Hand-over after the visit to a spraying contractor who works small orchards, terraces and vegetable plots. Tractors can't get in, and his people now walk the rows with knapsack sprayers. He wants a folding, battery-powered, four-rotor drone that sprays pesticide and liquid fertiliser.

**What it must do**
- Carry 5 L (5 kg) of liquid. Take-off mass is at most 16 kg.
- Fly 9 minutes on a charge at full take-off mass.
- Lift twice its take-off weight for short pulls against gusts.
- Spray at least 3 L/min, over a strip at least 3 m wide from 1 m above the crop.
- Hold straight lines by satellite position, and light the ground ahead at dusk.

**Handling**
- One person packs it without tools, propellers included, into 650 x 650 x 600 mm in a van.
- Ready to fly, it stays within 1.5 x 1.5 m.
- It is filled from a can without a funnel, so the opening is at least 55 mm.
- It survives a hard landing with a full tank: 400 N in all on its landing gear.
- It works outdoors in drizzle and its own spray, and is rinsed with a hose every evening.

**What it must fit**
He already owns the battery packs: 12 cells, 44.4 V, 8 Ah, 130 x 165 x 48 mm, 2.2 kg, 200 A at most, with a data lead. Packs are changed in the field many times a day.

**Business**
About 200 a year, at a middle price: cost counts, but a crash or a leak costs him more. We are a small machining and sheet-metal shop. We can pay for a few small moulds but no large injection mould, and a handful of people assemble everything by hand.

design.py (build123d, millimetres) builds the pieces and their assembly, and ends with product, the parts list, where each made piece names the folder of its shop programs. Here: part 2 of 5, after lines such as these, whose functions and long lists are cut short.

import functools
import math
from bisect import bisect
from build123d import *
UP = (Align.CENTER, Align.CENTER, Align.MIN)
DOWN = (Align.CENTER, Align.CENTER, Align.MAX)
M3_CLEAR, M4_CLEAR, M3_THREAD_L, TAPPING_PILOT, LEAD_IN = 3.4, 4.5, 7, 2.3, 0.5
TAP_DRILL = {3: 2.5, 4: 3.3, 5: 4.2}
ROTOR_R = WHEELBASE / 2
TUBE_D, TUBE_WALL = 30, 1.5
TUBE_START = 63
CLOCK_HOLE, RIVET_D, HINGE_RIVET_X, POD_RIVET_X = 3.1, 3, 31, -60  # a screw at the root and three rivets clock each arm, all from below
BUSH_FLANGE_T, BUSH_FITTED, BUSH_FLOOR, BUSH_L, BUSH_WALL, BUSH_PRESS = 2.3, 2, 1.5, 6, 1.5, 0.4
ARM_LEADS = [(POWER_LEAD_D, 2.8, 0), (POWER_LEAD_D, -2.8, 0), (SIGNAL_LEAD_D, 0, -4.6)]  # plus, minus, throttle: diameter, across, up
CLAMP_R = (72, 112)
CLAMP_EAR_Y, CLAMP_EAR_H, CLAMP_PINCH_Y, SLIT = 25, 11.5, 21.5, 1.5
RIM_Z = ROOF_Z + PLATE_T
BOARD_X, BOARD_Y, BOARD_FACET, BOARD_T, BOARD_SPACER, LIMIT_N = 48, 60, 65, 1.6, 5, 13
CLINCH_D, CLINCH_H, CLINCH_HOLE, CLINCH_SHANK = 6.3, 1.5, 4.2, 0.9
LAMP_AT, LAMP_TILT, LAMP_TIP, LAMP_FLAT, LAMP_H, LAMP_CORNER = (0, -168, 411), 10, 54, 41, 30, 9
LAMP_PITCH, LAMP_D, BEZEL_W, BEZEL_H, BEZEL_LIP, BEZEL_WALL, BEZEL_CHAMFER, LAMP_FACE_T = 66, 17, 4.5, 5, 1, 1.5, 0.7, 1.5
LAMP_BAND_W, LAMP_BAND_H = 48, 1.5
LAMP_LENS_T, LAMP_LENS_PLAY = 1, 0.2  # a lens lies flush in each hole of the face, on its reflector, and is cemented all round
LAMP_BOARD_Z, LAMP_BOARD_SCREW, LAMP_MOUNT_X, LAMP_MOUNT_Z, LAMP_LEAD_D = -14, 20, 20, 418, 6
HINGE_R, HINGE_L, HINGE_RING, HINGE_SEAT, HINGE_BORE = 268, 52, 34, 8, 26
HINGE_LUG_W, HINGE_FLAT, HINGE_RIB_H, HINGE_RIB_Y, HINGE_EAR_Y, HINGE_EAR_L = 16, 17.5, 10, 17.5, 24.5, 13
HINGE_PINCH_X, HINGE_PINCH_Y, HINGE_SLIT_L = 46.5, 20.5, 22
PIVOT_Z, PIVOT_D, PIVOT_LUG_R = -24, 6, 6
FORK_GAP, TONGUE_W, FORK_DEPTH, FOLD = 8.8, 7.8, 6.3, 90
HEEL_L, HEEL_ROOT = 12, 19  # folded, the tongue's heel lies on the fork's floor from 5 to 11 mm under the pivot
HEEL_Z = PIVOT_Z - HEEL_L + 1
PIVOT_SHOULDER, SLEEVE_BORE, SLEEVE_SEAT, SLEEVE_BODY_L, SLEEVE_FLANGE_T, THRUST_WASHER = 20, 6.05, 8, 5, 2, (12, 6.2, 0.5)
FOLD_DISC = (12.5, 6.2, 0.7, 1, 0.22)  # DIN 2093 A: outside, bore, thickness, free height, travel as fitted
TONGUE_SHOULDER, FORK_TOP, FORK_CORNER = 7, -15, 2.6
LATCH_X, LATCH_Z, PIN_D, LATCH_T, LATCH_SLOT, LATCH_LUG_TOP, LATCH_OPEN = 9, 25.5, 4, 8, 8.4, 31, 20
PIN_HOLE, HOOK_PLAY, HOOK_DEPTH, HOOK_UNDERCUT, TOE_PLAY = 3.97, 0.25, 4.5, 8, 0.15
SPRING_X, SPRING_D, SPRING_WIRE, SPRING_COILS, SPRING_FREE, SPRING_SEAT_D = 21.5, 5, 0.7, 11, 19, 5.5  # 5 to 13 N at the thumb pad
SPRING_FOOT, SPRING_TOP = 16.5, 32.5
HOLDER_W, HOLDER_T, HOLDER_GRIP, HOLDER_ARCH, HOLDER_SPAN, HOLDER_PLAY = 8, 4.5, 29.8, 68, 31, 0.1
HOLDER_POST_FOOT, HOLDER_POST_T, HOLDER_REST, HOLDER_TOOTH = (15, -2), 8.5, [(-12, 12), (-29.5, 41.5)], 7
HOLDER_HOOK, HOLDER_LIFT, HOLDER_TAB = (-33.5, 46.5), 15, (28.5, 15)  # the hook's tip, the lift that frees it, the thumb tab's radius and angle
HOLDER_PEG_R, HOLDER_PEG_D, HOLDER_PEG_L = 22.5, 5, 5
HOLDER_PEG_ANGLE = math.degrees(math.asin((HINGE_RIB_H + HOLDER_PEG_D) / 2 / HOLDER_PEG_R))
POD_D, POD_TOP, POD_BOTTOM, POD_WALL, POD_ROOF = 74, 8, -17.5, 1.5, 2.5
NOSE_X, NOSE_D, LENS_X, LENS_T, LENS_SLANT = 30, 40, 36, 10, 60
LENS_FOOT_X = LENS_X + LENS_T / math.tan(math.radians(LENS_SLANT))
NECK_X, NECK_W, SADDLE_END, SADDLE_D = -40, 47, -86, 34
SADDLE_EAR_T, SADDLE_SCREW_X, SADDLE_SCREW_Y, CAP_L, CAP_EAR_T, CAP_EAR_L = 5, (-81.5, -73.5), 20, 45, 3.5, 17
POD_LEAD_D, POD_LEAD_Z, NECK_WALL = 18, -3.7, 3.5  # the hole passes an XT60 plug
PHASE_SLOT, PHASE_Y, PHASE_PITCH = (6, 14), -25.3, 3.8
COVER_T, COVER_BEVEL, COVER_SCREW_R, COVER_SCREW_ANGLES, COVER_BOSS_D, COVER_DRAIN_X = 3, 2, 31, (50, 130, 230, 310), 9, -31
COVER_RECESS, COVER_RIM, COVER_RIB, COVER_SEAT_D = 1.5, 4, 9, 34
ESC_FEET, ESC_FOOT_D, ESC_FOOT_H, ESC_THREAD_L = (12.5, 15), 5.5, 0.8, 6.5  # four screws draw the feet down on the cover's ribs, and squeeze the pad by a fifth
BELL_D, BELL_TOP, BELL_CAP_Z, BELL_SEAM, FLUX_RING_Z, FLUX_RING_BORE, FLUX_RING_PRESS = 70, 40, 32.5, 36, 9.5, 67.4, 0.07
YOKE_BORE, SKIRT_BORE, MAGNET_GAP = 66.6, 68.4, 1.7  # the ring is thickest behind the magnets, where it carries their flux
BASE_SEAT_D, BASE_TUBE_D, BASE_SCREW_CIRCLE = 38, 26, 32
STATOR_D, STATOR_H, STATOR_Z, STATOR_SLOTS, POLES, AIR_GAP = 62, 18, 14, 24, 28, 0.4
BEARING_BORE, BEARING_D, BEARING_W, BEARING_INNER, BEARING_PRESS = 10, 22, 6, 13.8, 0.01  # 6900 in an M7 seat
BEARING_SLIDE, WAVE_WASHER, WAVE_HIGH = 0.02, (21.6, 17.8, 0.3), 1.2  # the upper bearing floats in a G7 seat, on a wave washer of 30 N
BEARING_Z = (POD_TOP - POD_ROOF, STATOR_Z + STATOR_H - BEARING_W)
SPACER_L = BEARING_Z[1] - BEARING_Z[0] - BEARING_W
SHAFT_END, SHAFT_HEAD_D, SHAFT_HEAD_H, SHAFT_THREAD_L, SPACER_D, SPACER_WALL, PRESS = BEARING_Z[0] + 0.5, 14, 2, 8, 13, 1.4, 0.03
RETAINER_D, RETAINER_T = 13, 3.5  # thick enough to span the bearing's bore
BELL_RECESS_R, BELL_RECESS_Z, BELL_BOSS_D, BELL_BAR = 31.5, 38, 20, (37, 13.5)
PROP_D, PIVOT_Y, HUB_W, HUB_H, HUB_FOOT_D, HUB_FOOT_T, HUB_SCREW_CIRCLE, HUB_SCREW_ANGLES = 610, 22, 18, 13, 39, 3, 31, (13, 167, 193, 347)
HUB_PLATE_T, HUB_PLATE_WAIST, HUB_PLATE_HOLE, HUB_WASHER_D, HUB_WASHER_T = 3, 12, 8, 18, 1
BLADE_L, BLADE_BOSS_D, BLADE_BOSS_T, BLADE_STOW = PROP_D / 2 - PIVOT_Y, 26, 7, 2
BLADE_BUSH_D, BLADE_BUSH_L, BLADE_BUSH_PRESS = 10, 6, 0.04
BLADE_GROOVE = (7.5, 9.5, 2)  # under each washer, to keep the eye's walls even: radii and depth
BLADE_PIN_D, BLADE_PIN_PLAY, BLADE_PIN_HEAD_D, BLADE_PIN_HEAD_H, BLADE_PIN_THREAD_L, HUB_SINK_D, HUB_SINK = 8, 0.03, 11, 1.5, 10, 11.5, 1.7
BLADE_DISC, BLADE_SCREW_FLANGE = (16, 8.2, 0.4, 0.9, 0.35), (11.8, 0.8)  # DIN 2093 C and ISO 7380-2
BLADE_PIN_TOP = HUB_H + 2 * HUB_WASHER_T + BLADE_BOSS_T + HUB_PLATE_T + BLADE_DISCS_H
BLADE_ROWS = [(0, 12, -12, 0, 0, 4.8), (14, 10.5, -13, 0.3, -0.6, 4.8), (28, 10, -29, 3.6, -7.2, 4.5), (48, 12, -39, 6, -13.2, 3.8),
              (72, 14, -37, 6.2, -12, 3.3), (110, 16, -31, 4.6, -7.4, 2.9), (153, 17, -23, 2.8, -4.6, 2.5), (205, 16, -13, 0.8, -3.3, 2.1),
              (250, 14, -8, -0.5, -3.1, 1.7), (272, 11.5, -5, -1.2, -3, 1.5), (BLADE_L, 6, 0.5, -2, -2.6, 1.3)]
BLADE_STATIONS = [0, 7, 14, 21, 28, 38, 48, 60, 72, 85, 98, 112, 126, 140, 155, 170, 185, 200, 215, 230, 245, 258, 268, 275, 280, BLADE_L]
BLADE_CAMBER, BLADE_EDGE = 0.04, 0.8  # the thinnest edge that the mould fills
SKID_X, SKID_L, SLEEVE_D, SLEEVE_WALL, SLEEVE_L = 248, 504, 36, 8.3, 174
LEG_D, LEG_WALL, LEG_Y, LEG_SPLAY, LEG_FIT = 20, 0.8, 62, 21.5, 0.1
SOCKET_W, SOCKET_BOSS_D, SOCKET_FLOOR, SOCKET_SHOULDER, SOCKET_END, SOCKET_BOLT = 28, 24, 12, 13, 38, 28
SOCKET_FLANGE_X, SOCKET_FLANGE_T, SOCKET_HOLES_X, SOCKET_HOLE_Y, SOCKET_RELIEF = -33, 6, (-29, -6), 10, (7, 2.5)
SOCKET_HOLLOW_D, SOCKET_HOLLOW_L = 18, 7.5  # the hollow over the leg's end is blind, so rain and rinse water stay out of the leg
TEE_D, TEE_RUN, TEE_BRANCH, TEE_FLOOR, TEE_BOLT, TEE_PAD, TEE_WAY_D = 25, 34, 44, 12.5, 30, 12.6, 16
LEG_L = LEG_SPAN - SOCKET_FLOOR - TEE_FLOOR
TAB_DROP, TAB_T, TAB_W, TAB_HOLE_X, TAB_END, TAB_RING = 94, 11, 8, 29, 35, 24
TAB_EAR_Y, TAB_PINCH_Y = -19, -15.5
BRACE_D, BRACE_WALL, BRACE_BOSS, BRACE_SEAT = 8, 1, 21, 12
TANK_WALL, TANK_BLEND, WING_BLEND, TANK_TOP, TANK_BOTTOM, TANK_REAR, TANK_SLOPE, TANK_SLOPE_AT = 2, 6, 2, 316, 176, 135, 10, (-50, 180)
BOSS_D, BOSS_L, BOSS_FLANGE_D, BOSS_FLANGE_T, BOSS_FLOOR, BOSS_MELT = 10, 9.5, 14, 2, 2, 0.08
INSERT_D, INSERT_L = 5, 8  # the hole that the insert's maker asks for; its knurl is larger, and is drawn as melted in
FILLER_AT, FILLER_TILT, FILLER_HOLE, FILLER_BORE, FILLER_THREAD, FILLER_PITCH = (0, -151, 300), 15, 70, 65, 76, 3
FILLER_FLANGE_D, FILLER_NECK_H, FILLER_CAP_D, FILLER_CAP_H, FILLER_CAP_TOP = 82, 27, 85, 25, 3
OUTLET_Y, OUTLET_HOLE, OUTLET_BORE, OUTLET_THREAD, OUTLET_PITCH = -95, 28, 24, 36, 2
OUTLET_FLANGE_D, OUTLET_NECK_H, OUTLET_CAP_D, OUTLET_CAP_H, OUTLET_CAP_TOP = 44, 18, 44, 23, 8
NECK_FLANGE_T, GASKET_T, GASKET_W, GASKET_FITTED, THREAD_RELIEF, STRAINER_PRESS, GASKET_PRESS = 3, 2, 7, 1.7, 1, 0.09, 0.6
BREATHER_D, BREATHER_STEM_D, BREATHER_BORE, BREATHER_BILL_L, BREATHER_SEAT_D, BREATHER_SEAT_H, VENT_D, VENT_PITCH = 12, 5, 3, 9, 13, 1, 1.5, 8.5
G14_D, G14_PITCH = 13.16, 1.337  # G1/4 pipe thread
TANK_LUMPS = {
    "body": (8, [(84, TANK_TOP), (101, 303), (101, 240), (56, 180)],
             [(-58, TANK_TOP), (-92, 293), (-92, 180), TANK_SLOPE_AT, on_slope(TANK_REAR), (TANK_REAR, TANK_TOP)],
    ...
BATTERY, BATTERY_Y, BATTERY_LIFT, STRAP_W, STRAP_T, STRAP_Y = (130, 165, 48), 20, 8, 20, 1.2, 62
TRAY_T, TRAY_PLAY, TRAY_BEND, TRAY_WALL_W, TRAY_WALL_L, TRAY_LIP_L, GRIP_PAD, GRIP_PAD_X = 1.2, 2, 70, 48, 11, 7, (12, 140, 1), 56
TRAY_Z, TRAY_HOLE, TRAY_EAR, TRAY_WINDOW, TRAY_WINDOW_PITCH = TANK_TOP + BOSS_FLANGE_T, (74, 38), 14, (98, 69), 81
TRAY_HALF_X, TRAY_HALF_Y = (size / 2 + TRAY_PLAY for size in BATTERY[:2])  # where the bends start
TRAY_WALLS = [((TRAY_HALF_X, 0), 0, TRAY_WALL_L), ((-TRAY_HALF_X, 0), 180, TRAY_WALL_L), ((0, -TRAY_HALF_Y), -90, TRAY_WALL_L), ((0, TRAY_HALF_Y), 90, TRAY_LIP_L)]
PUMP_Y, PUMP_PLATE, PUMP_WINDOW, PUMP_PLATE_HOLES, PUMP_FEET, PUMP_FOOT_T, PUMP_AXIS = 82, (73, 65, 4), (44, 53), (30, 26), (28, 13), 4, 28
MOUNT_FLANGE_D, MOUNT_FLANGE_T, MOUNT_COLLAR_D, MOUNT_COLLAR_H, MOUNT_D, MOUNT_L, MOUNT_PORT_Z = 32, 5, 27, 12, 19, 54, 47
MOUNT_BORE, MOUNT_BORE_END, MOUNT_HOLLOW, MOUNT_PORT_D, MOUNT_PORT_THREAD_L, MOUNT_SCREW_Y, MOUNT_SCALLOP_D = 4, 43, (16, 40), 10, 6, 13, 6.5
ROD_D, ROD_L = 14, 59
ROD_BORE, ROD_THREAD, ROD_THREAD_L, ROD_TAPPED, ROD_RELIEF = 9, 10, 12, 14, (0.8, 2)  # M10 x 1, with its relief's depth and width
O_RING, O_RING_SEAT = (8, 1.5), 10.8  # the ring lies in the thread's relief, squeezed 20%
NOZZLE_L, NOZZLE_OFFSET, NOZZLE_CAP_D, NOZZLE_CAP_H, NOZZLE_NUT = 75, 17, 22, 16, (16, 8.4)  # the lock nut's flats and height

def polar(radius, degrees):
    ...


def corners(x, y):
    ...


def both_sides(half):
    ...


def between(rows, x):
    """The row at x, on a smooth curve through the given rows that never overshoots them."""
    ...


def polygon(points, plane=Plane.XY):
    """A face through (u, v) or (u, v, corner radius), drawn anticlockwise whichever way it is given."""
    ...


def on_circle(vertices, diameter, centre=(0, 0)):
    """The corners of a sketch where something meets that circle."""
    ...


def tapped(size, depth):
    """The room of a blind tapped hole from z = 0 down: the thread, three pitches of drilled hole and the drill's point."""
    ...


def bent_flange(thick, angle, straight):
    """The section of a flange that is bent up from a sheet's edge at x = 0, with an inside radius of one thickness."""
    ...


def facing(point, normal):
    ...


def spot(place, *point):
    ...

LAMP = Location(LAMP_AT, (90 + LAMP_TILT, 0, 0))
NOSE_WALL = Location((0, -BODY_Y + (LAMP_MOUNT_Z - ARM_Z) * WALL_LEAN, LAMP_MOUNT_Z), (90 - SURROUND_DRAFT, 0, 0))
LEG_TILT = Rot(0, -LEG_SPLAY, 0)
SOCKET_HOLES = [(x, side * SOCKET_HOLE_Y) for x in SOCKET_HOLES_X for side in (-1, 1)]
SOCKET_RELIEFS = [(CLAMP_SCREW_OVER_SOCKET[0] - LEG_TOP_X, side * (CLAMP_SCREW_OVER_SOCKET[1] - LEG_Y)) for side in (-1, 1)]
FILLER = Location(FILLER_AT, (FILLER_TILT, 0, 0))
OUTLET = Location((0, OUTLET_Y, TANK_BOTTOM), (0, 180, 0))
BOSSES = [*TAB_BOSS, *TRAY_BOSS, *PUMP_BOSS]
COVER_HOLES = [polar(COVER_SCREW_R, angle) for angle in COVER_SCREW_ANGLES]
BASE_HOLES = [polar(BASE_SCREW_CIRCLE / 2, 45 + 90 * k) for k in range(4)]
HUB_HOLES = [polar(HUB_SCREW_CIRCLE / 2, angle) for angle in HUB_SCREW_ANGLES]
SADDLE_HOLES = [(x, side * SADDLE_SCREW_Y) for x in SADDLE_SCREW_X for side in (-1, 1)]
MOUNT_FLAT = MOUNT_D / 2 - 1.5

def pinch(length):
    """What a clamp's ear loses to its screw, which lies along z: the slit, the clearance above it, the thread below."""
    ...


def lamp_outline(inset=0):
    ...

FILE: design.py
def make_lamp_housing():
    wall = LAMP.inverse() * NOSE_WALL
    front = -BEZEL_LIP - LAMP_FACE_T
    with BuildPart() as housing:
        extrude(Plane.XY.offset(-BEZEL_H) * lamp_outline(0.4), -45)
        with BuildSketch(Plane.XY.offset(-BEZEL_H - 1)):
            RectangleRounded(LAMP_BAND_W, LAMP_H + 2 * LAMP_BAND_H - 0.8, 1.5)
        extrude(amount=-44)
        split(bisect_by=Plane(wall))
        split(bisect_by=Plane(LAMP.inverse() * Pos(0, 0, RIM_Z - 0.3)), keep=Keep.BOTTOM)  # stays under the canopy's rim
        extrude(Plane.XY.offset(-BEZEL_H) * lamp_outline(BEZEL_WALL + 0.1), BEZEL_H + front)
        extrude(Plane.XY * lamp_outline(3), -36, mode=Mode.SUBTRACT)
        with Locations(*[(side * LAMP_BOARD_SCREW, 0, LAMP_BOARD_Z) for side in (-1, 1)]):
            Box(7, LAMP_H - 4, 23, align=DOWN)
            Cylinder(TAPPING_PILOT / 2, 10, align=DOWN, mode=Mode.SUBTRACT)
        with Locations(*[wall * Pos(side * LAMP_MOUNT_X, 0, 0) for side in (-1, 1)]):
            Cylinder(TAPPING_PILOT / 2, 10, align=UP, mode=Mode.SUBTRACT)
        with Locations(wall):
            Cylinder(LAMP_LEAD_D / 2, 10, align=UP, mode=Mode.SUBTRACT)
    return housing.part


def make_lamp_bezel():
    with BuildPart() as bezel:
        extrude(lamp_outline(), -BEZEL_H)
        chamfer(bezel.edges().group_by(Axis.Z)[-1], BEZEL_CHAMFER)
        extrude(lamp_outline(BEZEL_W), -BEZEL_H, mode=Mode.SUBTRACT)
        extrude(Plane.XY.offset(-BEZEL_LIP) * lamp_outline(BEZEL_WALL), -BEZEL_H, mode=Mode.SUBTRACT)
    return bezel.part


def make_lamp_face():
    with BuildPart() as face:
        with BuildSketch():
            add(lamp_outline(BEZEL_WALL + 0.2))
            with GridLocations(LAMP_PITCH, 0, 2, 1):
                Circle(LAMP_D / 2, mode=Mode.SUBTRACT)
        extrude(amount=LAMP_FACE_T)
    return face.part


def make_lamp_lens():
    with BuildPart() as lens:
        with BuildSketch():
            Circle((LAMP_D - LAMP_LENS_PLAY) / 2)
        extrude(amount=LAMP_LENS_T)
    return lens.part


def make_lamp_board():
    with BuildPart() as board:
        with BuildSketch():
            add(lamp_outline(3.3))
            with GridLocations(2 * LAMP_BOARD_SCREW, 0, 2, 1):
                Circle(3.2 / 2, mode=Mode.SUBTRACT)
        extrude(amount=BOARD_T)
    return board.part


# ---------------------------------------------------------------- folding hinge
def hinge_section(bore):
    """The extruded section that both halves are cut from."""
    with BuildSketch() as section:
        Circle(HINGE_RING / 2)
        RectangleRounded(2 * HINGE_EAR_Y, HINGE_RIB_H, 1)
        with Locations((0, (LATCH_LUG_TOP + HEEL_Z) / 2)):
            Rectangle(HINGE_LUG_W, LATCH_LUG_TOP - HEEL_Z + 2)
        Circle(bore / 2, mode=Mode.SUBTRACT)
    return section.sketch


def hinge_half(side, heel, latch_lug):
    """What both halves share; side: the way its tube leaves along x."""
    mouth, ear = side * HINGE_L, side * (HINGE_L - HINGE_EAR_L)
    with BuildPart() as half:
        with BuildSketch(Plane.XZ) as profile:
            add(polygon([(0, -HINGE_FLAT), (0, PIVOT_Z - PIVOT_LUG_R), *[(side * x, *rest) for x, *rest in heel], (side * HEEL_ROOT, -HINGE_FLAT, 4.5), (mouth, -HINGE_FLAT),
                         (mouth, HINGE_FLAT), *[(side * x, *rest) for x, *rest in latch_lug], (0, LATCH_LUG_TOP, 1.5)]))
            with Locations((0, PIVOT_Z)):
                Circle(PIVOT_LUG_R)
        extrude(amount=HINGE_EAR_Y, both=True)
        extrude(Plane.YZ * hinge_section(HINGE_BORE), HINGE_L, both=True, mode=Mode.INTERSECT)
        for hand in (-1, 1):  # the ribs stay only as ears at the mouth
            extrude(polygon([(-side * 10, hand * HINGE_RIB_Y), (ear, hand * HINGE_RIB_Y, 4.5), (ear, hand * 30), (-side * 10, hand * 30)]), 10, both=True, mode=Mode.SUBTRACT)
        with Locations(facing((mouth, 0, 0), (side, 0, 0))):
            Cylinder(TUBE_D / 2, HINGE_L - HINGE_SEAT, align=DOWN, mode=Mode.SUBTRACT)
            Cone(TUBE_D / 2 - LEAD_IN, TUBE_D / 2 + LEAD_IN, 2 * LEAD_IN, align=DOWN, mode=Mode.SUBTRACT)
        with Locations((mouth, 0, 0)):
            Box(2 * HINGE_SLIT_L, 2 * HINGE_EAR_Y, SLIT, mode=Mode.SUBTRACT)
        with Locations(*[(side * HINGE_PINCH_X, hand * HINGE_PINCH_Y, 0) for hand in (-1, 1)]):
            Cylinder(M3_CLEAR / 2, HINGE_RIB_H, align=UP, mode=Mode.SUBTRACT)
            Cylinder(3 / 2, HINGE_RIB_H, align=DOWN, mode=Mode.SUBTRACT)
        with Locations((side * HINGE_RIVET_X, 0, 0)):
            Cylinder(CLOCK_HOLE / 2, HINGE_FLAT, align=DOWN, mode=Mode.SUBTRACT)
        with Locations((0, 0, HINGE_FLAT)):
            Box(2 * HINGE_L, LATCH_SLOT, 20, align=UP, mode=Mode.SUBTRACT)
        with BuildSketch(Plane.XZ):
            with Locations((0, PIVOT_Z)):
                Circle(PIVOT_D / 2)
            with Locations((side * LATCH_X, LATCH_Z)):
                Circle(PIN_HOLE / 2)
        extrude(amount=HINGE_LUG_W, both=True, mode=Mode.SUBTRACT)
    return half.part


def make_hinge_fork():
    with BuildPart() as fork:
        add(hinge_half(-1, [(FORK_DEPTH, PIVOT_Z - PIVOT_LUG_R), (FORK_DEPTH, HEEL_Z), (HEEL_L - 1, HEEL_Z, 3)], [(16, HINGE_FLAT, 4.5), (14, LATCH_LUG_TOP, 4)]))
        with BuildSketch(Plane.YZ.offset(-FORK_DEPTH)):
            with Locations((0, FORK_TOP)):
                RectangleRounded(FORK_GAP, 24, FORK_CORNER, align=(Align.CENTER, Align.MAX))
        extrude(amount=2 * FORK_DEPTH, mode=Mode.SUBTRACT)
        with Locations(facing((0, 0, PIVOT_Z), (0, 1, 0))):  # the friction sleeve slides in this cheek
            Cylinder(SLEEVE_SEAT / 2, HINGE_LUG_W, align=UP, mode=Mode.SUBTRACT)
    return fork.part


def make_hinge_tongue():
    with BuildPart() as tongue:
        # folded, the heel meets the floor of the fork
        add(hinge_half(1, [(5, PIVOT_Z - FORK_DEPTH), (HEEL_L + 1, PIVOT_Z - FORK_DEPTH, 3)], [(16, HINGE_FLAT, 4.5), (14, LATCH_LUG_TOP, 4)]))
        with BuildSketch(Plane.YZ.offset(TONGUE_SHOULDER)):
            with GridLocations(TONGUE_W + 12, 0, 2, 1), Locations((0, FORK_TOP)):
                RectangleRounded(12, 20, FORK_CORNER, align=(Align.CENTER, Align.MAX))
        extrude(amount=-2 * TONGUE_SHOULDER, mode=Mode.SUBTRACT)
        with Locations((SPRING_X, 0, SPRING_FOOT)):
            Cylinder(SPRING_SEAT_D / 2, 5, align=UP, mode=Mode.SUBTRACT)
    return tongue.part


def make_friction_sleeve():
    """Its end, on z = 0, rubs on the tongue; the disc springs stand on its flange."""
    bore, body, flange, top = SLEEVE_BORE / 2, (SLEEVE_SEAT - 0.04) / 2, FOLD_DISC[0] / 2, SLEEVE_BODY_L + SLEEVE_FLANGE_T
    with BuildPart() as sleeve:
        revolve(polygon([(bore, 0), (body - 0.2, 0), (body, 0.2), (body, SLEEVE_BODY_L), (flange, SLEEVE_BODY_L), (flange, top), (bore, top)], Plane.XZ), Axis.Z)
    return sleeve.part


def latch_outline():
    """About its pivot: the undercut hook, which the arm's weight draws shut, its lead-in ramp, the toe that it rests on while the arm is folded, the heel that stops it, the thumb pad."""
    hook, drop = -2 * LATCH_X - PIN_D / 2 - HOOK_PLAY, HINGE_FLAT - LATCH_Z
    heel = (6.5, (drop + 6.5 * math.sin(math.radians(LATCH_OPEN))) / math.cos(math.radians(LATCH_OPEN)))
    lean = math.tan(math.radians(HOOK_UNDERCUT))
    tip = hook + HOOK_DEPTH * lean
    return polygon([(tip, -HOOK_DEPTH), (hook - PIN_D / 2 * lean, PIN_D / 2, 1.6), (-10, PIN_D / 2, 2), (-7.5, drop + TOE_PLAY), heel, (8, 4, 2), (18, 4, 1.5), (20, 12, 1.5), (13, 12, 3), (5, 8, 6),
                    (hook - 7, 8, 2), (hook - 7, 3), (tip - 1, -HOOK_DEPTH)], Plane.XZ)


def make_latch():
    with BuildPart() as latch:
        extrude(latch_outline(), LATCH_T / 2, both=True)
        Cylinder((PIN_D + 0.1) / 2, LATCH_T, rotation=(90, 0, 0), mode=Mode.SUBTRACT)
        with Locations((SPRING_X - LATCH_X, 0, SPRING_TOP - LATCH_Z)):
            Cylinder(SPRING_SEAT_D / 2, 6, align=DOWN, mode=Mode.SUBTRACT)
    return latch.part


def make_latch_spring():
    with BuildPart() as spring:
        Cylinder(SPRING_D / 2, SPRING_TOP - SPRING_FOOT, align=UP)
        Cylinder(SPRING_D / 2 - SPRING_WIRE, SPRING_TOP - SPRING_FOOT, align=UP, mode=Mode.SUBTRACT)
    return spring.part


def tapered_bar(foot, foot_t, tip, tip_t):
    """A bar with round ends that tapers from its foot to its tip."""
    heading, length = math.degrees(math.atan2(tip[1] - foot[1], tip[0] - foot[0])), math.dist(foot, tip)
    flare = math.degrees(math.acos((foot_t - tip_t) / 2 / length))
    with BuildSketch() as bar:
        add(polygon([tuple(a + b for a, b in zip(end, polar(thick / 2, heading + side * flare)))
                     for end, thick, side in ((foot, foot_t, 1), (tip, tip_t, 1), (tip, tip_t, -1), (foot, foot_t, -1))]))
        for end, thick in ((foot, foot_t), (tip, tip_t)):
            with Locations(end):
                Circle(thick / 2)
    return bar.sketch


def holder_plan():
    """Post, arch and hook close round the blades, down to the rest on the other side; a tooth hangs between the blades."""
    middle, end = HOLDER_ARCH + HOLDER_T / 2, HOLDER_T - 0.2
    bars = [tapered_bar(HOLDER_POST_FOOT, HOLDER_POST_T, polar(middle, 90 - HOLDER_SPAN), end), tapered_bar(polar(middle, 90 + HOLDER_SPAN), end, HOLDER_HOOK, 3.5),
            tapered_bar(HOLDER_REST[0], HOLDER_T, HOLDER_REST[1], 3.5), tapered_bar((0, middle), end, (0, middle - HOLDER_TOOTH), 2.5),
            tapered_bar(polar(HOLDER_TAB[0] - 10, HOLDER_TAB[1]), HOLDER_T + 1, polar(*HOLDER_TAB), HOLDER_T)]
    with BuildSketch() as plan:
        Circle(HOLDER_GRIP / 2 + HOLDER_T)
        SlotArc(CenterArc((0, 0), middle, 90 - HOLDER_SPAN, 2 * HOLDER_SPAN), HOLDER_T)
        add(bars)
        SlotCenterPoint(polar(HOLDER_PEG_R - 3, -HOLDER_PEG_ANGLE), polar(HOLDER_PEG_R, -HOLDER_PEG_ANGLE), HOLDER_PEG_D + 1)
        Circle(HOLDER_GRIP / 2, mode=Mode.SUBTRACT)
    return plan.sketch


def make_blade_holder():
    """It grips the tube. With its hook lifted, it is turned off the blades by the tab; a peg runs between the hinge's ears."""
    with BuildPart() as holder:
        extrude(holder_plan(), HOLDER_W / 2, both=True)
        with Locations(polar(HOLDER_PEG_R, -HOLDER_PEG_ANGLE)):
            Cylinder(HOLDER_PEG_D / 2, HOLDER_W + 2 * HOLDER_PEG_L)
    return holder.part


# ---------------------------------------------------------------- motor pod
def pod_plan(end, inset=0):
    """The pod from above, with its nose, and its neck as far as x = end."""
    with BuildSketch() as plan:
        Circle(POD_D / 2 - inset)
        with Locations((NOSE_X, 0)):
            Circle(NOSE_D / 2 - inset)
        with Locations((end / 2, 0)):
            Rectangle(-end, NECK_W - 2 * inset)
        fillet([v for v in on_circle(plan.vertices(), POD_D - 2 * inset) if abs(v.Y) > 1], 14 + inset)
    return plan.sketch


def pod_pocket():
    with BuildSketch() as pocket:
        Circle(POD_D / 2 - POD_WALL)
        with Locations(*[polar(COVER_SCREW_R + 1, angle) for angle in COVER_SCREW_ANGLES]):
            Circle(COVER_BOSS_D / 2, mode=Mode.SUBTRACT)
        fillet([v for v in on_circle(pocket.vertices(), POD_D - 2 * POD_WALL) if abs(v.Y) > 1], 4.2)
        with Locations((NOSE_X, 0)):
            Circle(NOSE_D / 2 - POD_WALL)
        with Locations((NECK_X + NECK_WALL, 0)):
            RectangleRounded(20, NECK_W - 2 * NECK_WALL, 4.2, align=(Align.MIN, Align.CENTER))
    return pocket.sketch


def lens_wedge(play=0):
    """The lens from the side: longest under the pod's brow."""
    return polygon([(LENS_FOOT_X + play, 0), (NOSE_X + NOSE_D, 0), (NOSE_X + NOSE_D, LENS_T), (LENS_X + play, LENS_T)], Plane.XZ)


def make_pod():
    with BuildPart() as pod:
        extrude(Plane.XY.offset(POD_BOTTOM) * pod_plan(SADDLE_END), POD_TOP - POD_BOTTOM)
        with BuildSketch(Plane.YZ.offset(SADDLE_END)) as waste:  # all but the saddle
            Rectangle(2 * NECK_W, 2 * NECK_W)
            with BuildSketch(mode=Mode.SUBTRACT) as saddle:
                Circle(SADDLE_D / 2)
                Rectangle(NECK_W + 10, 2 * SADDLE_EAR_T + SLIT)
                fillet([v for v in on_circle(saddle.vertices(), SADDLE_D) if v.Y < -1], 5.5)
                Rectangle(2 * NECK_W, NECK_W, align=(Align.CENTER, Align.MIN), mode=Mode.SUBTRACT)
                Rectangle(2 * NECK_W, SLIT, mode=Mode.SUBTRACT)
                Circle(TUBE_D / 2, mode=Mode.SUBTRACT)
        extrude(amount=NECK_X - SADDLE_END, mode=Mode.SUBTRACT)
        extrude(Plane.XY.offset(POD_BOTTOM) * pod_pocket(), POD_TOP - POD_ROOF - POD_BOTTOM, mode=Mode.SUBTRACT)
        extrude(Pos(0, 0, POD_BOTTOM) * lens_wedge(), NOSE_D / 2, both=True, mode=Mode.SUBTRACT)
        with Locations((NECK_X, 0, POD_LEAD_Z)):
            Cylinder(POD_LEAD_D / 2, 20, rotation=(0, 90, 0), mode=Mode.SUBTRACT)
        with BuildSketch(Plane.XY.offset(POD_TOP)):
            Circle(BASE_TUBE_D / 2)
            with Locations(*BASE_HOLES):
                Circle(M3_CLEAR / 2)
            with Locations((0, PHASE_Y)):
                SlotOverall(*PHASE_SLOT[::-1], rotation=90)
        extrude(amount=-POD_ROOF, mode=Mode.SUBTRACT)
        with Locations((POD_RIVET_X, 0, 0)):
            Cylinder(CLOCK_HOLE / 2, SADDLE_D, align=DOWN, mode=Mode.SUBTRACT)
        with Locations(*SADDLE_HOLES):
            Cylinder(3 / 2, -POD_BOTTOM, align=DOWN, mode=Mode.SUBTRACT)
        with Locations(*[facing((*at, POD_BOTTOM), (0, 0, -1)) for at in COVER_HOLES]):
            add(tapped(3, M3_THREAD_L), mode=Mode.SUBTRACT)
    return pod.part


def pod_cap_section():
    with BuildSketch() as section:
        Circle(SADDLE_D / 2)
        RectangleRounded(NECK_W, 2 * CAP_EAR_T + SLIT, 1)
        Circle(TUBE_D / 2, mode=Mode.SUBTRACT)
        with Locations((0, SLIT / 2)):
            Rectangle(2 * NECK_W, NECK_W, align=(Align.CENTER, Align.MIN), mode=Mode.INTERSECT)
    return section.sketch


def make_pod_cap():
    ear = SADDLE_END + CAP_EAR_L
    with BuildPart() as cap:
        extrude(Plane.YZ.offset(SADDLE_END) * pod_cap_section(), CAP_L)
        for hand in (-1, 1):
            extrude(polygon([(0, hand * HINGE_RIB_Y), (ear, hand * HINGE_RIB_Y, 4.5), (ear, hand * 30), (0, hand * 30)]), 10, mode=Mode.SUBTRACT)
        with Locations(*SADDLE_HOLES):
            Cylinder(M3_CLEAR / 2, 10, align=UP, mode=Mode.SUBTRACT)
    return cap.part


def cover_recesses():
    """Ribs stay between them, from the nozzle mount's seat to the screws."""
    with BuildSketch() as recesses:
        Circle(POD_D / 2 - COVER_RIM)
        with Locations((NOSE_X, 0)):
            Circle(NOSE_D / 2 - COVER_RIM)
        Circle(COVER_SEAT_D / 2, mode=Mode.SUBTRACT)
        for angle in COVER_SCREW_ANGLES[:2]:
            Rectangle(POD_D, COVER_RIB, rotation=angle, mode=Mode.SUBTRACT)
        fillet([v for v in recesses.vertices() if abs(v.Y) > 1 and v.X < NOSE_X - 3], 2.6)
    return recesses.sketch


def make_pod_cover():
    with BuildPart() as cover:
        with BuildSketch() as plan:
            add(pod_plan(NECK_X + 0.5, 1))
            fillet(plan.vertices().group_by(Axis.X)[0], 3)
        extrude(amount=-COVER_T)
        chamfer(cover.edges().group_by(Axis.Z)[0], COVER_BEVEL)
        extrude(Plane.XY.offset(-COVER_T) * cover_recesses(), COVER_RECESS, dir=(0, 0, 1), mode=Mode.SUBTRACT)
        with Locations(*COVER_HOLES, *corners(*ESC_FEET), (COVER_DRAIN_X, 0)):  # the speed controller is potted, and the pod drains
            Hole(M3_CLEAR / 2)
        with GridLocations(0, 2 * MOUNT_SCREW_Y, 1, 2):
            Hole(3 / 2)
    return cover.part


def make_pod_lens():
    with BuildPart() as lens:
        with Locations((NOSE_X, 0)):
            Cylinder(NOSE_D / 2, LENS_T, align=UP)
        extrude(lens_wedge(0.1), NOSE_D, both=True, mode=Mode.INTERSECT)
    return lens.part


def make_lead_bush():
    """Plugs a tube's end, which lies on z = 0. A knife cut from each hole to the rim lets the leads in with their plugs on"""
    spigot, floor = (TUBE_D + BUSH_PRESS) / 2 - TUBE_WALL, BUSH_FLOOR - BUSH_FLANGE_T
    with BuildPart() as bush:
        revolve(polygon([(0, -BUSH_FLANGE_T), (TUBE_D / 2, -BUSH_FLANGE_T, 0.5), (TUBE_D / 2, 0), (spigot, 0), (spigot, BUSH_L - 1), (spigot - 0.6, BUSH_L),
                         (spigot - BUSH_WALL, BUSH_L), (spigot - BUSH_WALL, floor, 0.8), (0, floor)], Plane.XZ), Axis.Z)
        for d, across, up in ARM_LEADS:
            with Locations((across, up)):
                Hole(d / 2)
    return bush.part


def make_motor_base():
    tube, seat, loose, bore = BASE_TUBE_D / 2, (BEARING_D - BEARING_PRESS) / 2, (BEARING_D + BEARING_SLIDE) / 2, BEARING_D / 2 - 1.5
    low, high, washer = BEARING_Z[0], BEARING_Z[1] + BEARING_W, BEARING_Z[1] - WAVE_HIGH
    with BuildPart() as base:
        revolve(polygon([(seat + 0.3, low), (tube - 0.32, low), (tube - 0.02, low + 0.3), (tube - 0.02, POD_TOP), (BASE_SEAT_D / 2, POD_TOP),
                         (BASE_SEAT_D / 2, STATOR_Z), (tube, STATOR_Z), (tube, high - LEAD_IN), (tube - LEAD_IN, high), (loose + 0.3, high), (loose, high - 0.3),
                         (loose, washer), (bore, washer), (bore, low + BEARING_W), (seat, low + BEARING_W), (seat, low + 0.3)], Plane.XZ), Axis.Z)
        with Locations(*BASE_HOLES):
            Hole(3 / 2)
    return base.part


def bell_recess():
    """Room for the windings, round the boss for the shaft and the bar for the hub's screws."""
    with BuildSketch() as recess:
        Circle(BELL_RECESS_R)
        Circle(BELL_BOSS_D / 2, mode=Mode.SUBTRACT)
        RectangleRounded(*BELL_BAR, 3.2, mode=Mode.SUBTRACT)
        fillet([v for v in on_circle(recess.vertices(), BELL_BOSS_D) if abs(v.Y) > 1], 4.2)
    return recess.sketch

def make_bell_cap():
    """The finished bell is spun, and balanced with putty in the recess"""
    bore, spigot, pip = BEARING_BORE / 2, (FLUX_RING_BORE + FLUX_RING_PRESS) / 2, BEARING_Z[1] + BEARING_W
    with BuildPart() as cap:
        revolve(polygon([(bore, pip), (BEARING_INNER / 2 - 0.2, pip), (BEARING_INNER / 2 - 0.2, BELL_CAP_Z), (spigot - 0.3, BELL_CAP_Z), (spigot, BELL_CAP_Z + 0.3), (spigot, BELL_SEAM),
                         (BELL_D / 2 - 0.3, BELL_SEAM), (BELL_D / 2, BELL_SEAM + 0.3), (BELL_D / 2, BELL_TOP - 1.5), (BELL_D / 2 - 1.5, BELL_TOP), (bore + 0.5, BELL_TOP), (bore, BELL_TOP - 0.5)], Plane.XZ), Axis.Z)
        extrude(Plane.XY.offset(BELL_RECESS_Z) * bell_recess(), -10, mode=Mode.SUBTRACT)
        with Locations(*HUB_HOLES):
            Hole(3 / 2)
    return cap.part


def make_flux_ring():
    bore, yoke, skirt, outer, yoke_top = FLUX_RING_BORE / 2, YOKE_BORE / 2, SKIRT_BORE / 2, BELL_D / 2, STATOR_Z + STATOR_H
    with BuildPart() as ring:
        revolve(polygon([(skirt, FLUX_RING_Z), (outer, FLUX_RING_Z), (outer, BELL_SEAM - 0.3), (outer - 0.3, BELL_SEAM), (bore + 0.3, BELL_SEAM), (bore, BELL_SEAM - 0.3),
                         (bore, yoke_top), (yoke, yoke_top), (yoke, STATOR_Z), (skirt, STATOR_Z - (skirt - yoke))], Plane.XZ), Axis.Z)
    return ring.part


def make_bearing_spacer():
    return tube(SPACER_D, SPACER_WALL, SPACER_L)


def make_shaft_washer():
    return tube(RETAINER_D, (RETAINER_D - M4_CLEAR) / 2, RETAINER_T)


def make_motor_shaft():
    journal, seat, end, top = BEARING_BORE / 2, (BEARING_BORE + PRESS) / 2, SHAFT_END, BELL_TOP + SHAFT_HEAD_H
    step = BEARING_Z[1] + BEARING_W + 0.2  # the press seat begins above the bearing
    with BuildPart() as shaft:
        revolve(polygon([(0, end), (journal - LEAD_IN, end), (journal, end + LEAD_IN), (journal, step), (seat, step + 0.2), (seat, BELL_TOP), (SHAFT_HEAD_D / 2 - 0.02, BELL_TOP),
                         (SHAFT_HEAD_D / 2 - 0.02, top - LEAD_IN), (SHAFT_HEAD_D / 2 - 0.52, top), (0, top)], Plane.XZ), Axis.Z)
        with Locations(facing((0, 0, end), (0, 0, -1))):
            add(tapped(4, SHAFT_THREAD_L), mode=Mode.SUBTRACT)
    return shaft.part


# ---------------------------------------------------------------- propeller
def make_hub():
    with BuildPart() as hub:
        with BuildSketch() as foot:
            SlotCenterToCenter(2 * PIVOT_Y, HUB_W, rotation=90)
            Circle(HUB_FOOT_D / 2)
            fillet([v for v in on_circle(foot.vertices(), HUB_FOOT_D) if abs(v.Y) > 1], 4.5)
        extrude(amount=HUB_FOOT_T)
        with BuildSketch():
            SlotCenterToCenter(2 * PIVOT_Y, HUB_W, rotation=90)
        extrude(amount=HUB_H)
        with BuildSketch():  # centres on the shaft's head, and lightens the bar
            Circle(SHAFT_HEAD_D / 2)
        extrude(amount=HUB_H, mode=Mode.SUBTRACT)
        with Locations(*HUB_HOLES):
            Hole(M3_CLEAR / 2)
        with Locations(*[facing((0, side * PIVOT_Y, 0), (0, 0, -1)) for side in (-1, 1)]):
            CounterBoreHole(BLADE_PIN_D / 2, HUB_SINK_D / 2, HUB_SINK)
            with Locations((0, 0, -HUB_SINK)):
                Cone(BLADE_PIN_D / 2 - LEAD_IN, BLADE_PIN_D / 2 + LEAD_IN, 2 * LEAD_IN, align=DOWN, mode=Mode.SUBTRACT)
    return hub.part


def blade_pivot(stock=0):
    """Drawn at its height in the hub; stock: what is left on its seat and journal for grinding."""
    core, head, foot = TAP_DRILL[5] / 2, BLADE_PIN_HEAD_D / 2, HUB_SINK - BLADE_PIN_HEAD_H
    seat, journal, top = (BLADE_PIN_D + PRESS) / 2 + stock, (BLADE_PIN_D - BLADE_PIN_PLAY) / 2 + stock, BLADE_PIN_TOP
    with BuildPart() as pin:
        revolve(polygon([(core, foot), (head, foot), (head, HUB_SINK), (seat, HUB_SINK), (seat, HUB_H - LEAD_IN), (journal, HUB_H), (journal, top - 0.3), (journal - 0.3, top),
                         (5 / 2, top), (5 / 2, top - BLADE_PIN_THREAD_L), (core, top - BLADE_PIN_THREAD_L)], Plane.XZ), Axis.Z)
    return pin.part


def make_blade_pivot():
    return blade_pivot()


def make_hub_plate():
    with BuildPart() as plate:
        with BuildSketch() as plan:
            with GridLocations(0, PIVOT_Y, 1, 3):
                Circle(HUB_W / 2)
            Rectangle(HUB_PLATE_WAIST, 2 * PIVOT_Y)
            fillet([v for v in plan.vertices() if abs(abs(v.X) - HUB_PLATE_WAIST / 2) < 0.01], 4)
            Circle(HUB_PLATE_HOLE / 2, mode=Mode.SUBTRACT)
            with GridLocations(0, 2 * PIVOT_Y, 1, 2):
                Circle(BLADE_PIN_D / 2, mode=Mode.SUBTRACT)
        extrude(amount=HUB_PLATE_T)
    return plate.part


def blade_face(x, face, hand, shift=0):
    """The edges across the blade at x, from its leading to its trailing edge; face: 1 upper, -1 lower, 0 midway."""
    _, lead, trail, lead_z, trail_z, thick = between(BLADE_ROWS, x)
    camber, points = BLADE_CAMBER * (lead - trail) * min(max(x - BLADE_ROWS[1][0], 0) / 40, 1), []
    for k in range(13):
        s = (1 - math.cos(math.pi * k / 12)) / 2
        depth = BLADE_EDGE + (thick - BLADE_EDGE) * max(4 * s ** 0.75 * (1 - s ** 0.75), 0) ** 0.75
        points.append(Vector(x + shift, hand * (lead + (trail - lead) * s), lead_z + (trail_z - lead_z) * s + 4 * camber * s * (1 - s) + face * depth / 2))
    return [Edge.make_line((x + shift, hand * (lead + 0.1), lead_z), points[0]), Edge.make_spline(points, parameters=list(range(13))),
            Edge.make_line(points[-1], (x + shift, hand * (trail - 0.1), trail_z))]


def blade_boss():
    boss, half = BLADE_BOSS_D / 2, BLADE_BOSS_T / 2
    return revolve(polygon([(0, -half), (boss, -half, 0.8), (boss, half, 0.8), (0, half)], Plane.XZ).rotate(Axis.Z, 180), Axis.Z, mode=Mode.PRIVATE)


def blade_groove(face):
    inner, outer, depth = BLADE_GROOVE
    floor, top = face * (BLADE_BOSS_T / 2 - depth), face * (BLADE_BOSS_T / 2 + depth)
    return revolve(polygon([(inner - 0.1, top), (inner + 0.1, floor, 0.5), (outer - 0.1, floor, 0.5), (outer + 0.1, top)], Plane.XZ).rotate(Axis.Z, 180), Axis.Z, mode=Mode.PRIVATE)


def blade(hand):
    """Blades are weighed, paired within 0.1 g and trimmed on a balancer with their hub"""
    sections = [Wire(blade_face(x, 1, hand) + blade_face(x, -1, hand)) for x in BLADE_STATIONS]
    with BuildPart() as moulding:
        add(Solid.make_loft(sections))
        add(blade_boss())
        add([blade_groove(face) for face in (1, -1)], mode=Mode.SUBTRACT)
        Hole(BLADE_BUSH_D / 2)
    return moulding.part


def make_blade_ccw():
    return blade(1)


def make_blade_cw():
    return blade(-1)


# ---------------------------------------------------------------- landing gear
def tube(outside, wall, length, cross_holes=()):
    with BuildPart() as cut:
        with BuildSketch():
            Circle(outside / 2)
            Circle(outside / 2 - wall, mode=Mode.SUBTRACT)
        extrude(amount=length)
        for z in cross_holes:
            with Locations((0, 0, z)):
                Cylinder(M3_CLEAR / 2, 2 * outside, rotation=(0, 90, 0), mode=Mode.SUBTRACT)
    return cut.part


def arm_tube(length, *holes):
    """holes: how far from its inner end each lies, on the side that faces down."""
    with BuildPart() as cut:
        add(tube(TUBE_D, TUBE_WALL, length))
        with Locations(*[facing((0, 0, z), (1, 0, 0)) for z in holes]):
            Cylinder(CLOCK_HOLE / 2, TUBE_D, align=UP, mode=Mode.SUBTRACT)
    return cut.part


LEG_HOLES = (TEE_BOLT - TEE_FLOOR, LEG_L - SOCKET_BOLT + SOCKET_FLOOR)
SKID_HOLES = (SKID_L / 2 - LEG_Y, SKID_L / 2 + LEG_Y)
BRACE_L = 2 * (LEG_Y - BRACE_SEAT) - 0.4
INNER_TUBE_L = HINGE_R - HINGE_SEAT - TUBE_START
OUTER_TUBE_L = ROTOR_R + NECK_X - BUSH_FITTED - HINGE_R - HINGE_SEAT


def make_inner_tube():
    return arm_tube(INNER_TUBE_L, CLAMP_R[0] - TUBE_START, HINGE_R - HINGE_RIVET_X - TUBE_START)


def make_outer_tube():
    return arm_tube(OUTER_TUBE_L, HINGE_RIVET_X - HINGE_SEAT, ROTOR_R + POD_RIVET_X - HINGE_R - HINGE_SEAT)


def make_leg():
    return tube(LEG_D, LEG_WALL, LEG_L, LEG_HOLES)


def make_skid():
    return tube(LEG_D, LEG_WALL, SKID_L, SKID_HOLES)


def make_leg_brace():
    return tube(BRACE_D, BRACE_WALL, BRACE_L)


def make_skid_sleeve():
    return tube(SLEEVE_D, SLEEVE_WALL, SLEEVE_L)


def socket_section():
    across = SOCKET_BOSS_D / 2 + 1
    on_leg = lambda x, drop: spot(LEG_TILT, x, 0, -drop)[::2]
    crook = SOCKET_FLANGE_T / math.cos(math.radians(LEG_SPLAY)) - across * math.tan(math.radians(LEG_SPLAY))
    return polygon([(SOCKET_FLANGE_X, 0), (SOCKET_FLANGE_X, -SOCKET_FLANGE_T, 1), (*on_leg(-across, crook), 4.5), on_leg(-across, SOCKET_END),
                    on_leg(across, SOCKET_END), (across / math.cos(math.radians(LEG_SPLAY)), 0)])


def make_leg_socket():
    with BuildPart() as socket:
        extrude(Plane.XZ * socket_section(), SOCKET_W / 2, both=True)
        with BuildSketch(Plane(LEG_TILT).offset(-SOCKET_SHOULDER)):
            Rectangle(2 * SOCKET_W, 2 * SOCKET_W)
            Circle(SOCKET_BOSS_D / 2, mode=Mode.SUBTRACT)
        extrude(amount=-SOCKET_END, mode=Mode.SUBTRACT)
        with Locations(LEG_TILT * facing((0, 0, -SOCKET_END), (0, 0, -1))):
            Cylinder((LEG_D + LEG_FIT) / 2, SOCKET_END - SOCKET_FLOOR, align=DOWN, mode=Mode.SUBTRACT)
            Cone((LEG_D + LEG_FIT) / 2 - LEAD_IN, (LEG_D + LEG_FIT) / 2 + LEAD_IN, 2 * LEAD_IN, align=DOWN, mode=Mode.SUBTRACT)
        with Locations(LEG_TILT * Pos(0, 0, -SOCKET_FLOOR)):
            Cylinder(SOCKET_HOLLOW_D / 2, SOCKET_HOLLOW_L, align=UP, mode=Mode.SUBTRACT)
        with Locations(LEG_TILT * Pos(0, 0, -SOCKET_BOLT)):
            Cylinder(M3_CLEAR / 2, SOCKET_W, rotation=(0, 90, 0), mode=Mode.SUBTRACT)
        with Locations(*SOCKET_HOLES):
            add(tapped(3, M3_THREAD_L), mode=Mode.SUBTRACT)
        with Locations(*SOCKET_RELIEFS):  # room for the head of a root clamp's screw
            Cylinder(SOCKET_RELIEF[0] / 2, SOCKET_RELIEF[1], align=DOWN, mode=Mode.SUBTRACT)
    return socket.part


def make_skid_tee():
    with BuildPart() as tee:
        Cylinder(TEE_D / 2, TEE_RUN, rotation=(90, 0, 0))
        Cylinder(TEE_D / 2 - 0.3, TEE_BRANCH, align=UP)
        with Locations(*[facing((0, 0, z), (side, 0, 0)) for z in (0, TEE_BOLT) for side in (-1, 1)]):
            Cone(4.6, 4, TEE_PAD, align=UP)
        Cylinder((LEG_D + LEG_FIT) / 2, TEE_RUN, rotation=(90, 0, 0), mode=Mode.SUBTRACT)
        with Locations((0, 0, TEE_FLOOR)):
            Cylinder((LEG_D + LEG_FIT) / 2, TEE_BRANCH, align=UP, mode=Mode.SUBTRACT)
        Cylinder(TEE_WAY_D / 2, TEE_BRANCH, align=UP, mode=Mode.SUBTRACT)
        with Locations((0, 0, 0), (0, 0, TEE_BOLT)):
            Cylinder(M3_CLEAR / 2, 2 * TEE_PAD, rotation=(0, 90, 0), mode=Mode.SUBTRACT)
    return tee.part


def tank_clamp_plan():
    with BuildSketch() as plan:
        Circle(TAB_RING / 2)
        with Locations((-TAB_END / 2, 0)):
            Rectangle(TAB_END, TAB_W)
        with Locations((0, BRACE_BOSS / 2)):
            Rectangle(TAB_T, BRACE_BOSS)
        with Locations((0, TAB_EAR_Y / 2)):
            RectangleRounded(CLAMP_EAR_H, -TAB_EAR_Y, 1)
        fillet([v for v in on_circle(plan.vertices(), TAB_RING) if abs(v.Y) > 1], 3.2)
        Circle(LEG_D / 2, mode=Mode.SUBTRACT)
    return plan.sketch


def make_tank_clamp():
    with BuildPart() as clamp:
        extrude(tank_clamp_plan(), TAB_T / 2, both=True)
        with Locations(Location((0, TAB_PINCH_Y, 0), (0, 90, 0))):
            add(pinch(TAB_T), mode=Mode.SUBTRACT)
        with Locations((-TAB_HOLE_X, 0, 0)):
            Cylinder(M4_CLEAR / 2, TAB_W, rotation=(90, 0, 0), mode=Mode.SUBTRACT)
        with Locations(facing((0, BRACE_SEAT, 0), (0, 1, 0))):
            Cylinder((BRACE_D + LEG_FIT) / 2, BRACE_BOSS, align=UP, mode=Mode.SUBTRACT)
    return clamp.part


# ---------------------------------------------------------------- tank and spray system
def tank_lump(radius, front, side, plan):
    with BuildPart() as lump:
        for plane, points, mode in ((Plane.XZ, both_sides(front), Mode.ADD), (Plane.YZ, side, Mode.INTERSECT), (Plane.XY, both_sides(plan), Mode.INTERSECT)):
            with BuildSketch(plane):
                Polygon(*points, align=None)
                offset(amount=-radius, kind=Kind.INTERSECTION)
            extrude(amount=400, both=True, mode=mode)
        offset(amount=radius, kind=Kind.ARC)
    return lump.part


def creases(shape):
    """The edges at which two faces meet at an angle."""
    sides = {}
    for face in shape.faces():
        for edge in face.edges():
            sides.setdefault(edge, []).append(face)
    return [edge for edge, (a, *b) in sides.items() if b and edge.length > 1e-3 and a.normal_at(edge @ 0.5).get_angle(b[0].normal_at(edge @ 0.5)) > 2]


@functools.cache
def tank_body(inset=0):
    """The tank as a solid; with an inset, the room inside it. The wings' blends are small, to leave flats for their bosses."""
    with BuildPart() as body:
        if inset:
            offset(tank_body(), -inset, kind=Kind.ARC)
        else:
            for names, blend in ((("body", "nose", "neck"), TANK_BLEND), (("wings",), WING_BLEND)):
                for name in names:
                    add(tank_lump(*TANK_LUMPS[name]))
                fillet(creases(body.part), blend)
    return body.part


def make_tank():
    """Drawn at its place in the aircraft."""
    with BuildPart() as tank:
        add(tank_body())
        add(tank_body(TANK_WALL), mode=Mode.SUBTRACT)
        for places, hole in (([FILLER], FILLER_HOLE), ([OUTLET], OUTLET_HOLE), (BOSSES, BOSS_D)):
            with Locations(*places):
                Cylinder(hole / 2, 3 * TANK_WALL, mode=Mode.SUBTRACT)
    return tank.part


def make_tank_boss():
    """Spun by its flange in a collet and welded into the tank's wall; closed at its inner end, so no leak can pass its insert."""
    floor, spigot = BOSS_FLOOR - BOSS_L, (BOSS_D + BOSS_MELT) / 2
    with BuildPart() as boss:
        revolve(polygon([(INSERT_D / 2, BOSS_FLANGE_T), (BOSS_FLANGE_D / 2, BOSS_FLANGE_T), (BOSS_FLANGE_D / 2, 0), (spigot, 0), (spigot, LEAD_IN - BOSS_L),
                         (spigot - LEAD_IN, -BOSS_L), (0, -BOSS_L), (0, floor), (INSERT_D / 2, floor)], Plane.XZ), Axis.Z)
    return boss.part


def neck(bore, hole, flange, thread, pitch, height):
    """A threaded spud that is spin-welded into the tank's wall."""
    root, relief = thread / 2 - 0.75 * pitch, NECK_FLANGE_T + 2 * pitch
    with BuildPart() as spud:
        revolve(polygon([(bore / 2, -TANK_WALL), (hole / 2, -TANK_WALL), (hole / 2, 0), (flange / 2, 0), (flange / 2, NECK_FLANGE_T), (root, NECK_FLANGE_T), (root, relief),
                         (thread / 2, relief), (thread / 2, height - 0.75 * pitch), (root, height), (bore / 2, height)], Plane.XZ), Axis.Z)
    return spud.part


def make_filler_neck():
    return neck(FILLER_BORE, FILLER_HOLE, FILLER_FLANGE_D, FILLER_THREAD, FILLER_PITCH, FILLER_NECK_H)


def make_outlet_neck():
    return neck(OUTLET_BORE, OUTLET_HOLE, OUTLET_FLANGE_D, OUTLET_THREAD, OUTLET_PITCH, OUTLET_NECK_H)


def screw_cap(outside, height, top, thread, pitch, hole):
    """Its mouth lies on z = 0; a relief ends the thread under the top."""
    floor, relief = height - top, (thread + THREAD_RELIEF) / 2
    with BuildPart() as cap:
        revolve(polygon([(thread / 2, 0), (outside / 2, 0), (outside / 2, height, 2.5), (hole / 2, height), (hole / 2, floor), (relief, floor),
                         (relief, floor - 2 * pitch), (thread / 2, floor - 2 * pitch)], Plane.XZ), Axis.Z)
    return cap.part


def make_filler_cap():
    with BuildPart() as cap:
        add(screw_cap(FILLER_CAP_D, FILLER_CAP_H, FILLER_CAP_TOP, FILLER_THREAD, FILLER_PITCH, BREATHER_STEM_D))
        with Locations((0, 0, FILLER_CAP_H)):
            Cylinder(BREATHER_SEAT_D / 2, BREATHER_SEAT_H, align=DOWN, mode=Mode.SUBTRACT)
        with GridLocations(VENT_PITCH, 0, 2, 1):
            Hole(VENT_D / 2)
    return cap.part


def make_outlet_cap():
    return screw_cap(OUTLET_CAP_D, OUTLET_CAP_H, OUTLET_CAP_TOP, OUTLET_THREAD, OUTLET_PITCH, G14_D)


def make_filler_gasket():
    return tube(FILLER_THREAD + THREAD_RELIEF + GASKET_PRESS, GASKET_W, GASKET_T)


def make_outlet_gasket():
    return tube(OUTLET_THREAD + THREAD_RELIEF, GASKET_W, GASKET_T)


def tray_floor():
    """Notches in both sides keep the straps in their places."""
    with BuildSketch() as floor:
        RectangleRounded(2 * TRAY_HALF_X, 2 * TRAY_HALF_Y, 3)
        with GridLocations(0, 2 * TRAY_HOLE[1], 1, 2):
            SlotCenterToCenter(2 * TRAY_HOLE[0], TRAY_EAR)
        fillet([v for v in floor.vertices() if abs(abs(v.X) - TRAY_HALF_X) < 0.01 and abs(abs(abs(v.Y) - TRAY_HOLE[1]) - TRAY_EAR / 2) < 0.01], 2)
        with Locations(*corners(TRAY_HALF_X, STRAP_Y)):
            RectangleRounded(2 * TRAY_PLAY, STRAP_W + 3, 1, mode=Mode.SUBTRACT)
        with GridLocations(0, TRAY_WINDOW_PITCH, 1, 2):
            RectangleRounded(*TRAY_WINDOW, 10, mode=Mode.SUBTRACT)
        with Locations(*corners(*TRAY_HOLE)):
            Circle(M4_CLEAR / 2, mode=Mode.SUBTRACT)
    return floor.sketch


def make_battery_plate():
    """The pack comes in from the rear over the low lip, and is let down between the flared walls."""
    with BuildPart() as plate:
        extrude(tray_floor(), TRAY_T)
        for at, heading, straight in TRAY_WALLS:
            wall = extrude(Location(at, heading) * bent_flange(TRAY_T, TRAY_BEND, straight), TRAY_WALL_W / 2, both=True, mode=Mode.PRIVATE)
            add(wall.fillet(3, wall.faces().sort_by(Axis.Z)[-1].edges().filter_by(lambda edge: edge.length < 2 * TRAY_T)))
    return plate.part


def make_pump_plate():
    with BuildPart() as plate:
        with BuildSketch():
            RectangleRounded(*PUMP_PLATE[:2], 6)
            RectangleRounded(*PUMP_WINDOW, 6, mode=Mode.SUBTRACT)
            with Locations(*corners(*PUMP_PLATE_HOLES)):
                Circle(M4_CLEAR / 2, mode=Mode.SUBTRACT)
            with Locations(*corners(*PUMP_FEET)):
                Circle(4 / 2, mode=Mode.SUBTRACT)
        extrude(amount=PUMP_PLATE[2])
    return plate.part


def make_nozzle_mount():
    end, flange, body, spigot = -MOUNT_L - ROD_THREAD_L, MOUNT_FLANGE_D / 2, MOUNT_D / 2, ROD_THREAD / 2
    root, relief, hollow = spigot - ROD_RELIEF[0], -MOUNT_L - ROD_RELIEF[1], MOUNT_HOLLOW[0] / 2
    with BuildPart() as mount:
        revolve(polygon([(hollow, 0), (flange, 0), (flange, 1 - MOUNT_FLANGE_T), (MOUNT_COLLAR_D / 2, -MOUNT_COLLAR_H), (body, -MOUNT_COLLAR_H),
                         (body, -MOUNT_L + 1), (body - 1, -MOUNT_L), (root, -MOUNT_L), (root, relief), (spigot, relief), (spigot, end + ROD_RELIEF[0]), (root, end), (MOUNT_BORE / 2, end),
                         (MOUNT_BORE / 2, -MOUNT_BORE_END), (0, -MOUNT_BORE_END), (0, -MOUNT_HOLLOW[1]), (hollow, -MOUNT_HOLLOW[1])], Plane.XZ), Axis.Z)
        with Locations(*[facing((0, side * MOUNT_SCREW_Y, -MOUNT_COLLAR_H), (0, 0, -1)) for side in (-1, 1)]):
            CounterBoreHole(M3_CLEAR / 2, MOUNT_SCALLOP_D / 2, MOUNT_COLLAR_H - MOUNT_FLANGE_T)
        with Locations(facing((-MOUNT_FLAT, 0, -MOUNT_PORT_Z), (-1, 0, 0))):
            Cylinder(MOUNT_PORT_D / 2, 3, align=UP, mode=Mode.SUBTRACT)
            add(tapped(5, MOUNT_PORT_THREAD_L), mode=Mode.SUBTRACT)
    return mount.part


def make_nozzle_rod():
    with BuildPart() as rod:
        add(tube(ROD_D, (ROD_D - ROD_BORE) / 2, ROD_L))
        with Locations(Rot(180, 0, 0), Pos(0, 0, ROD_L)):
            Cylinder(ROD_THREAD / 2, ROD_TAPPED, align=DOWN, mode=Mode.SUBTRACT)
            Cylinder(O_RING_SEAT / 2, ROD_RELIEF[1], align=DOWN, mode=Mode.SUBTRACT)
            Cone(O_RING_SEAT / 2, O_RING_SEAT / 2 + 0.3, 0.3, align=DOWN, mode=Mode.SUBTRACT)
    return rod.part


# ---------------------------------------------------------------- bought parts
def hexagon(across_flats):
    with BuildSketch() as flats:
        RegularPolygon(across_flats / 2, 6, major_radius=False)
    return flats.sketch


@functools.cache
def make_screw(kind, d, length):
    """ISO 4762 cap screws, ISO 7380 button heads and pan-head tapping screws."""
    head, high, key = {("cap", 3): (5.5, 3, 2.5), ("button", 3): (5.7, 1.65, 2), ("button", 4): (7.6, 2.2, 2.5), ("button", 5): (9.5, 2.75, 3),
                       ("tapping", 2.9): (5.5, 2.4, 2)}[kind, d]
    crown = {"cap": [(head / 2, high, 0.3)], "button": [(head / 2, 0.15 * high), (0.2 * head + 0.25, high, 0.8 * high)], "tapping": [(head / 2, high, 1.2)]}[kind]
    tip = [(0.3, -length), (d / 2, -length + 2.3)] if kind == "tapping" else [(0.38 * d, -length), (d / 2, -length + 0.12 * d)]
    with BuildPart() as screw:
        revolve(polygon([(0, -length), *tip, (d / 2, 0), (head / 2, 0), *crown, (0, high)], Plane.XZ), Axis.Z)
        extrude(Plane.XY.offset(high) * hexagon(key), -0.55 * high, mode=Mode.SUBTRACT)
    return screw.part


def make_blade_screw():
    with BuildPart() as screw:
        add(make_screw("button", 5, 8))
        Cylinder(BLADE_SCREW_FLANGE[0] / 2, BLADE_SCREW_FLANGE[1], align=UP)
    return screw.part


def make_clinch_nut():
    with BuildPart() as nut:
        Cylinder(CLINCH_D / 2, CLINCH_H, align=UP)
        Cylinder(CLINCH_HOLE / 2, CLINCH_SHANK, align=DOWN)
        Hole(3 / 2)
    return nut.part


def make_nozzle_nut():
    flats, high = NOZZLE_NUT
    with BuildPart() as nut:
        extrude(hexagon(flats), -high)
        revolve(polygon([(ROD_THREAD / 2, 0), (flats / 2 - 0.5, 0), (flats, -high / 2), (flats / 2 - 0.5, -high), (ROD_THREAD / 2, -high)], Plane.XZ), Axis.Z, mode=Mode.INTERSECT)
    return nut.part


@functools.cache
def make_lock_nut(d):
    flats, body, collar, high = {3: (5.5, 2.4, 5.2, 4), 5: (8, 4.7, 7.5, 6.2)}[d]
    with BuildPart() as nut:
        extrude(hexagon(flats), body)
        with Locations((0, 0, body)):
            Cone(collar / 2, 0.425 * collar, high - body, align=UP)
        Hole(d / 2)
    return nut.part


def make_shoulder_screw(length):
    """ISO 7379, 6 mm shoulder, M5; the shoulder's end lies on z = 0."""
    with BuildPart() as screw:
        revolve(polygon([(0, -9.5), (2, -9.5), (2.5, -9), (2.5, -2.4), (1.93, -2.4), (1.93, 0), (2.99, 0), (2.99, length), (5, length), (5, length + 4.5, 0.4), (0, length + 4.5)], Plane.XZ), Axis.Z)
        extrude(Plane.XY.offset(length + 4.5) * hexagon(3), -2.4, mode=Mode.SUBTRACT)
    return screw.part


def make_disc_spring(outside, bore, thick, high):
    """Its outer edge stands on z = 0."""
    with BuildPart() as disc:
        revolve(polygon([(outside / 2, 0), (outside / 2, thick), (bore / 2, high), (bore / 2, high - thick)], Plane.XZ), Axis.Z)
    return disc.part


def make_wave_washer():
    """At its working height."""
    wave = (WAVE_HIGH - WAVE_WASHER[2]) / 2
    rims = [Edge.make_spline([(*polar(d / 2, angle), wave + wave * math.cos(math.radians(3 * angle))) for angle in range(0, 360, 10)], periodic=True) for d in WAVE_WASHER[1::-1]]
    with BuildPart() as washer:
        extrude(Face.make_surface_from_curves(*rims), amount=WAVE_WASHER[2], dir=(0, 0, 1))
    return washer.part


def make_blind_rivet(grip):
    """As set, with the end of its mandrel in it; the head stands on z = 0."""
    shank = RIVET_D / 2
    with BuildPart() as rivet:
        revolve(polygon([(0, 0.4), (1, 0.4), (1, 1.1), (2, 0.95), (3.15, 0.4), (3.15, 0), (shank, 0), (shank, -grip), (2.15, -grip - 0.6), (1.6, -grip - 3), (0, -grip - 3)], Plane.XZ), Axis.Z)
    return rivet.part
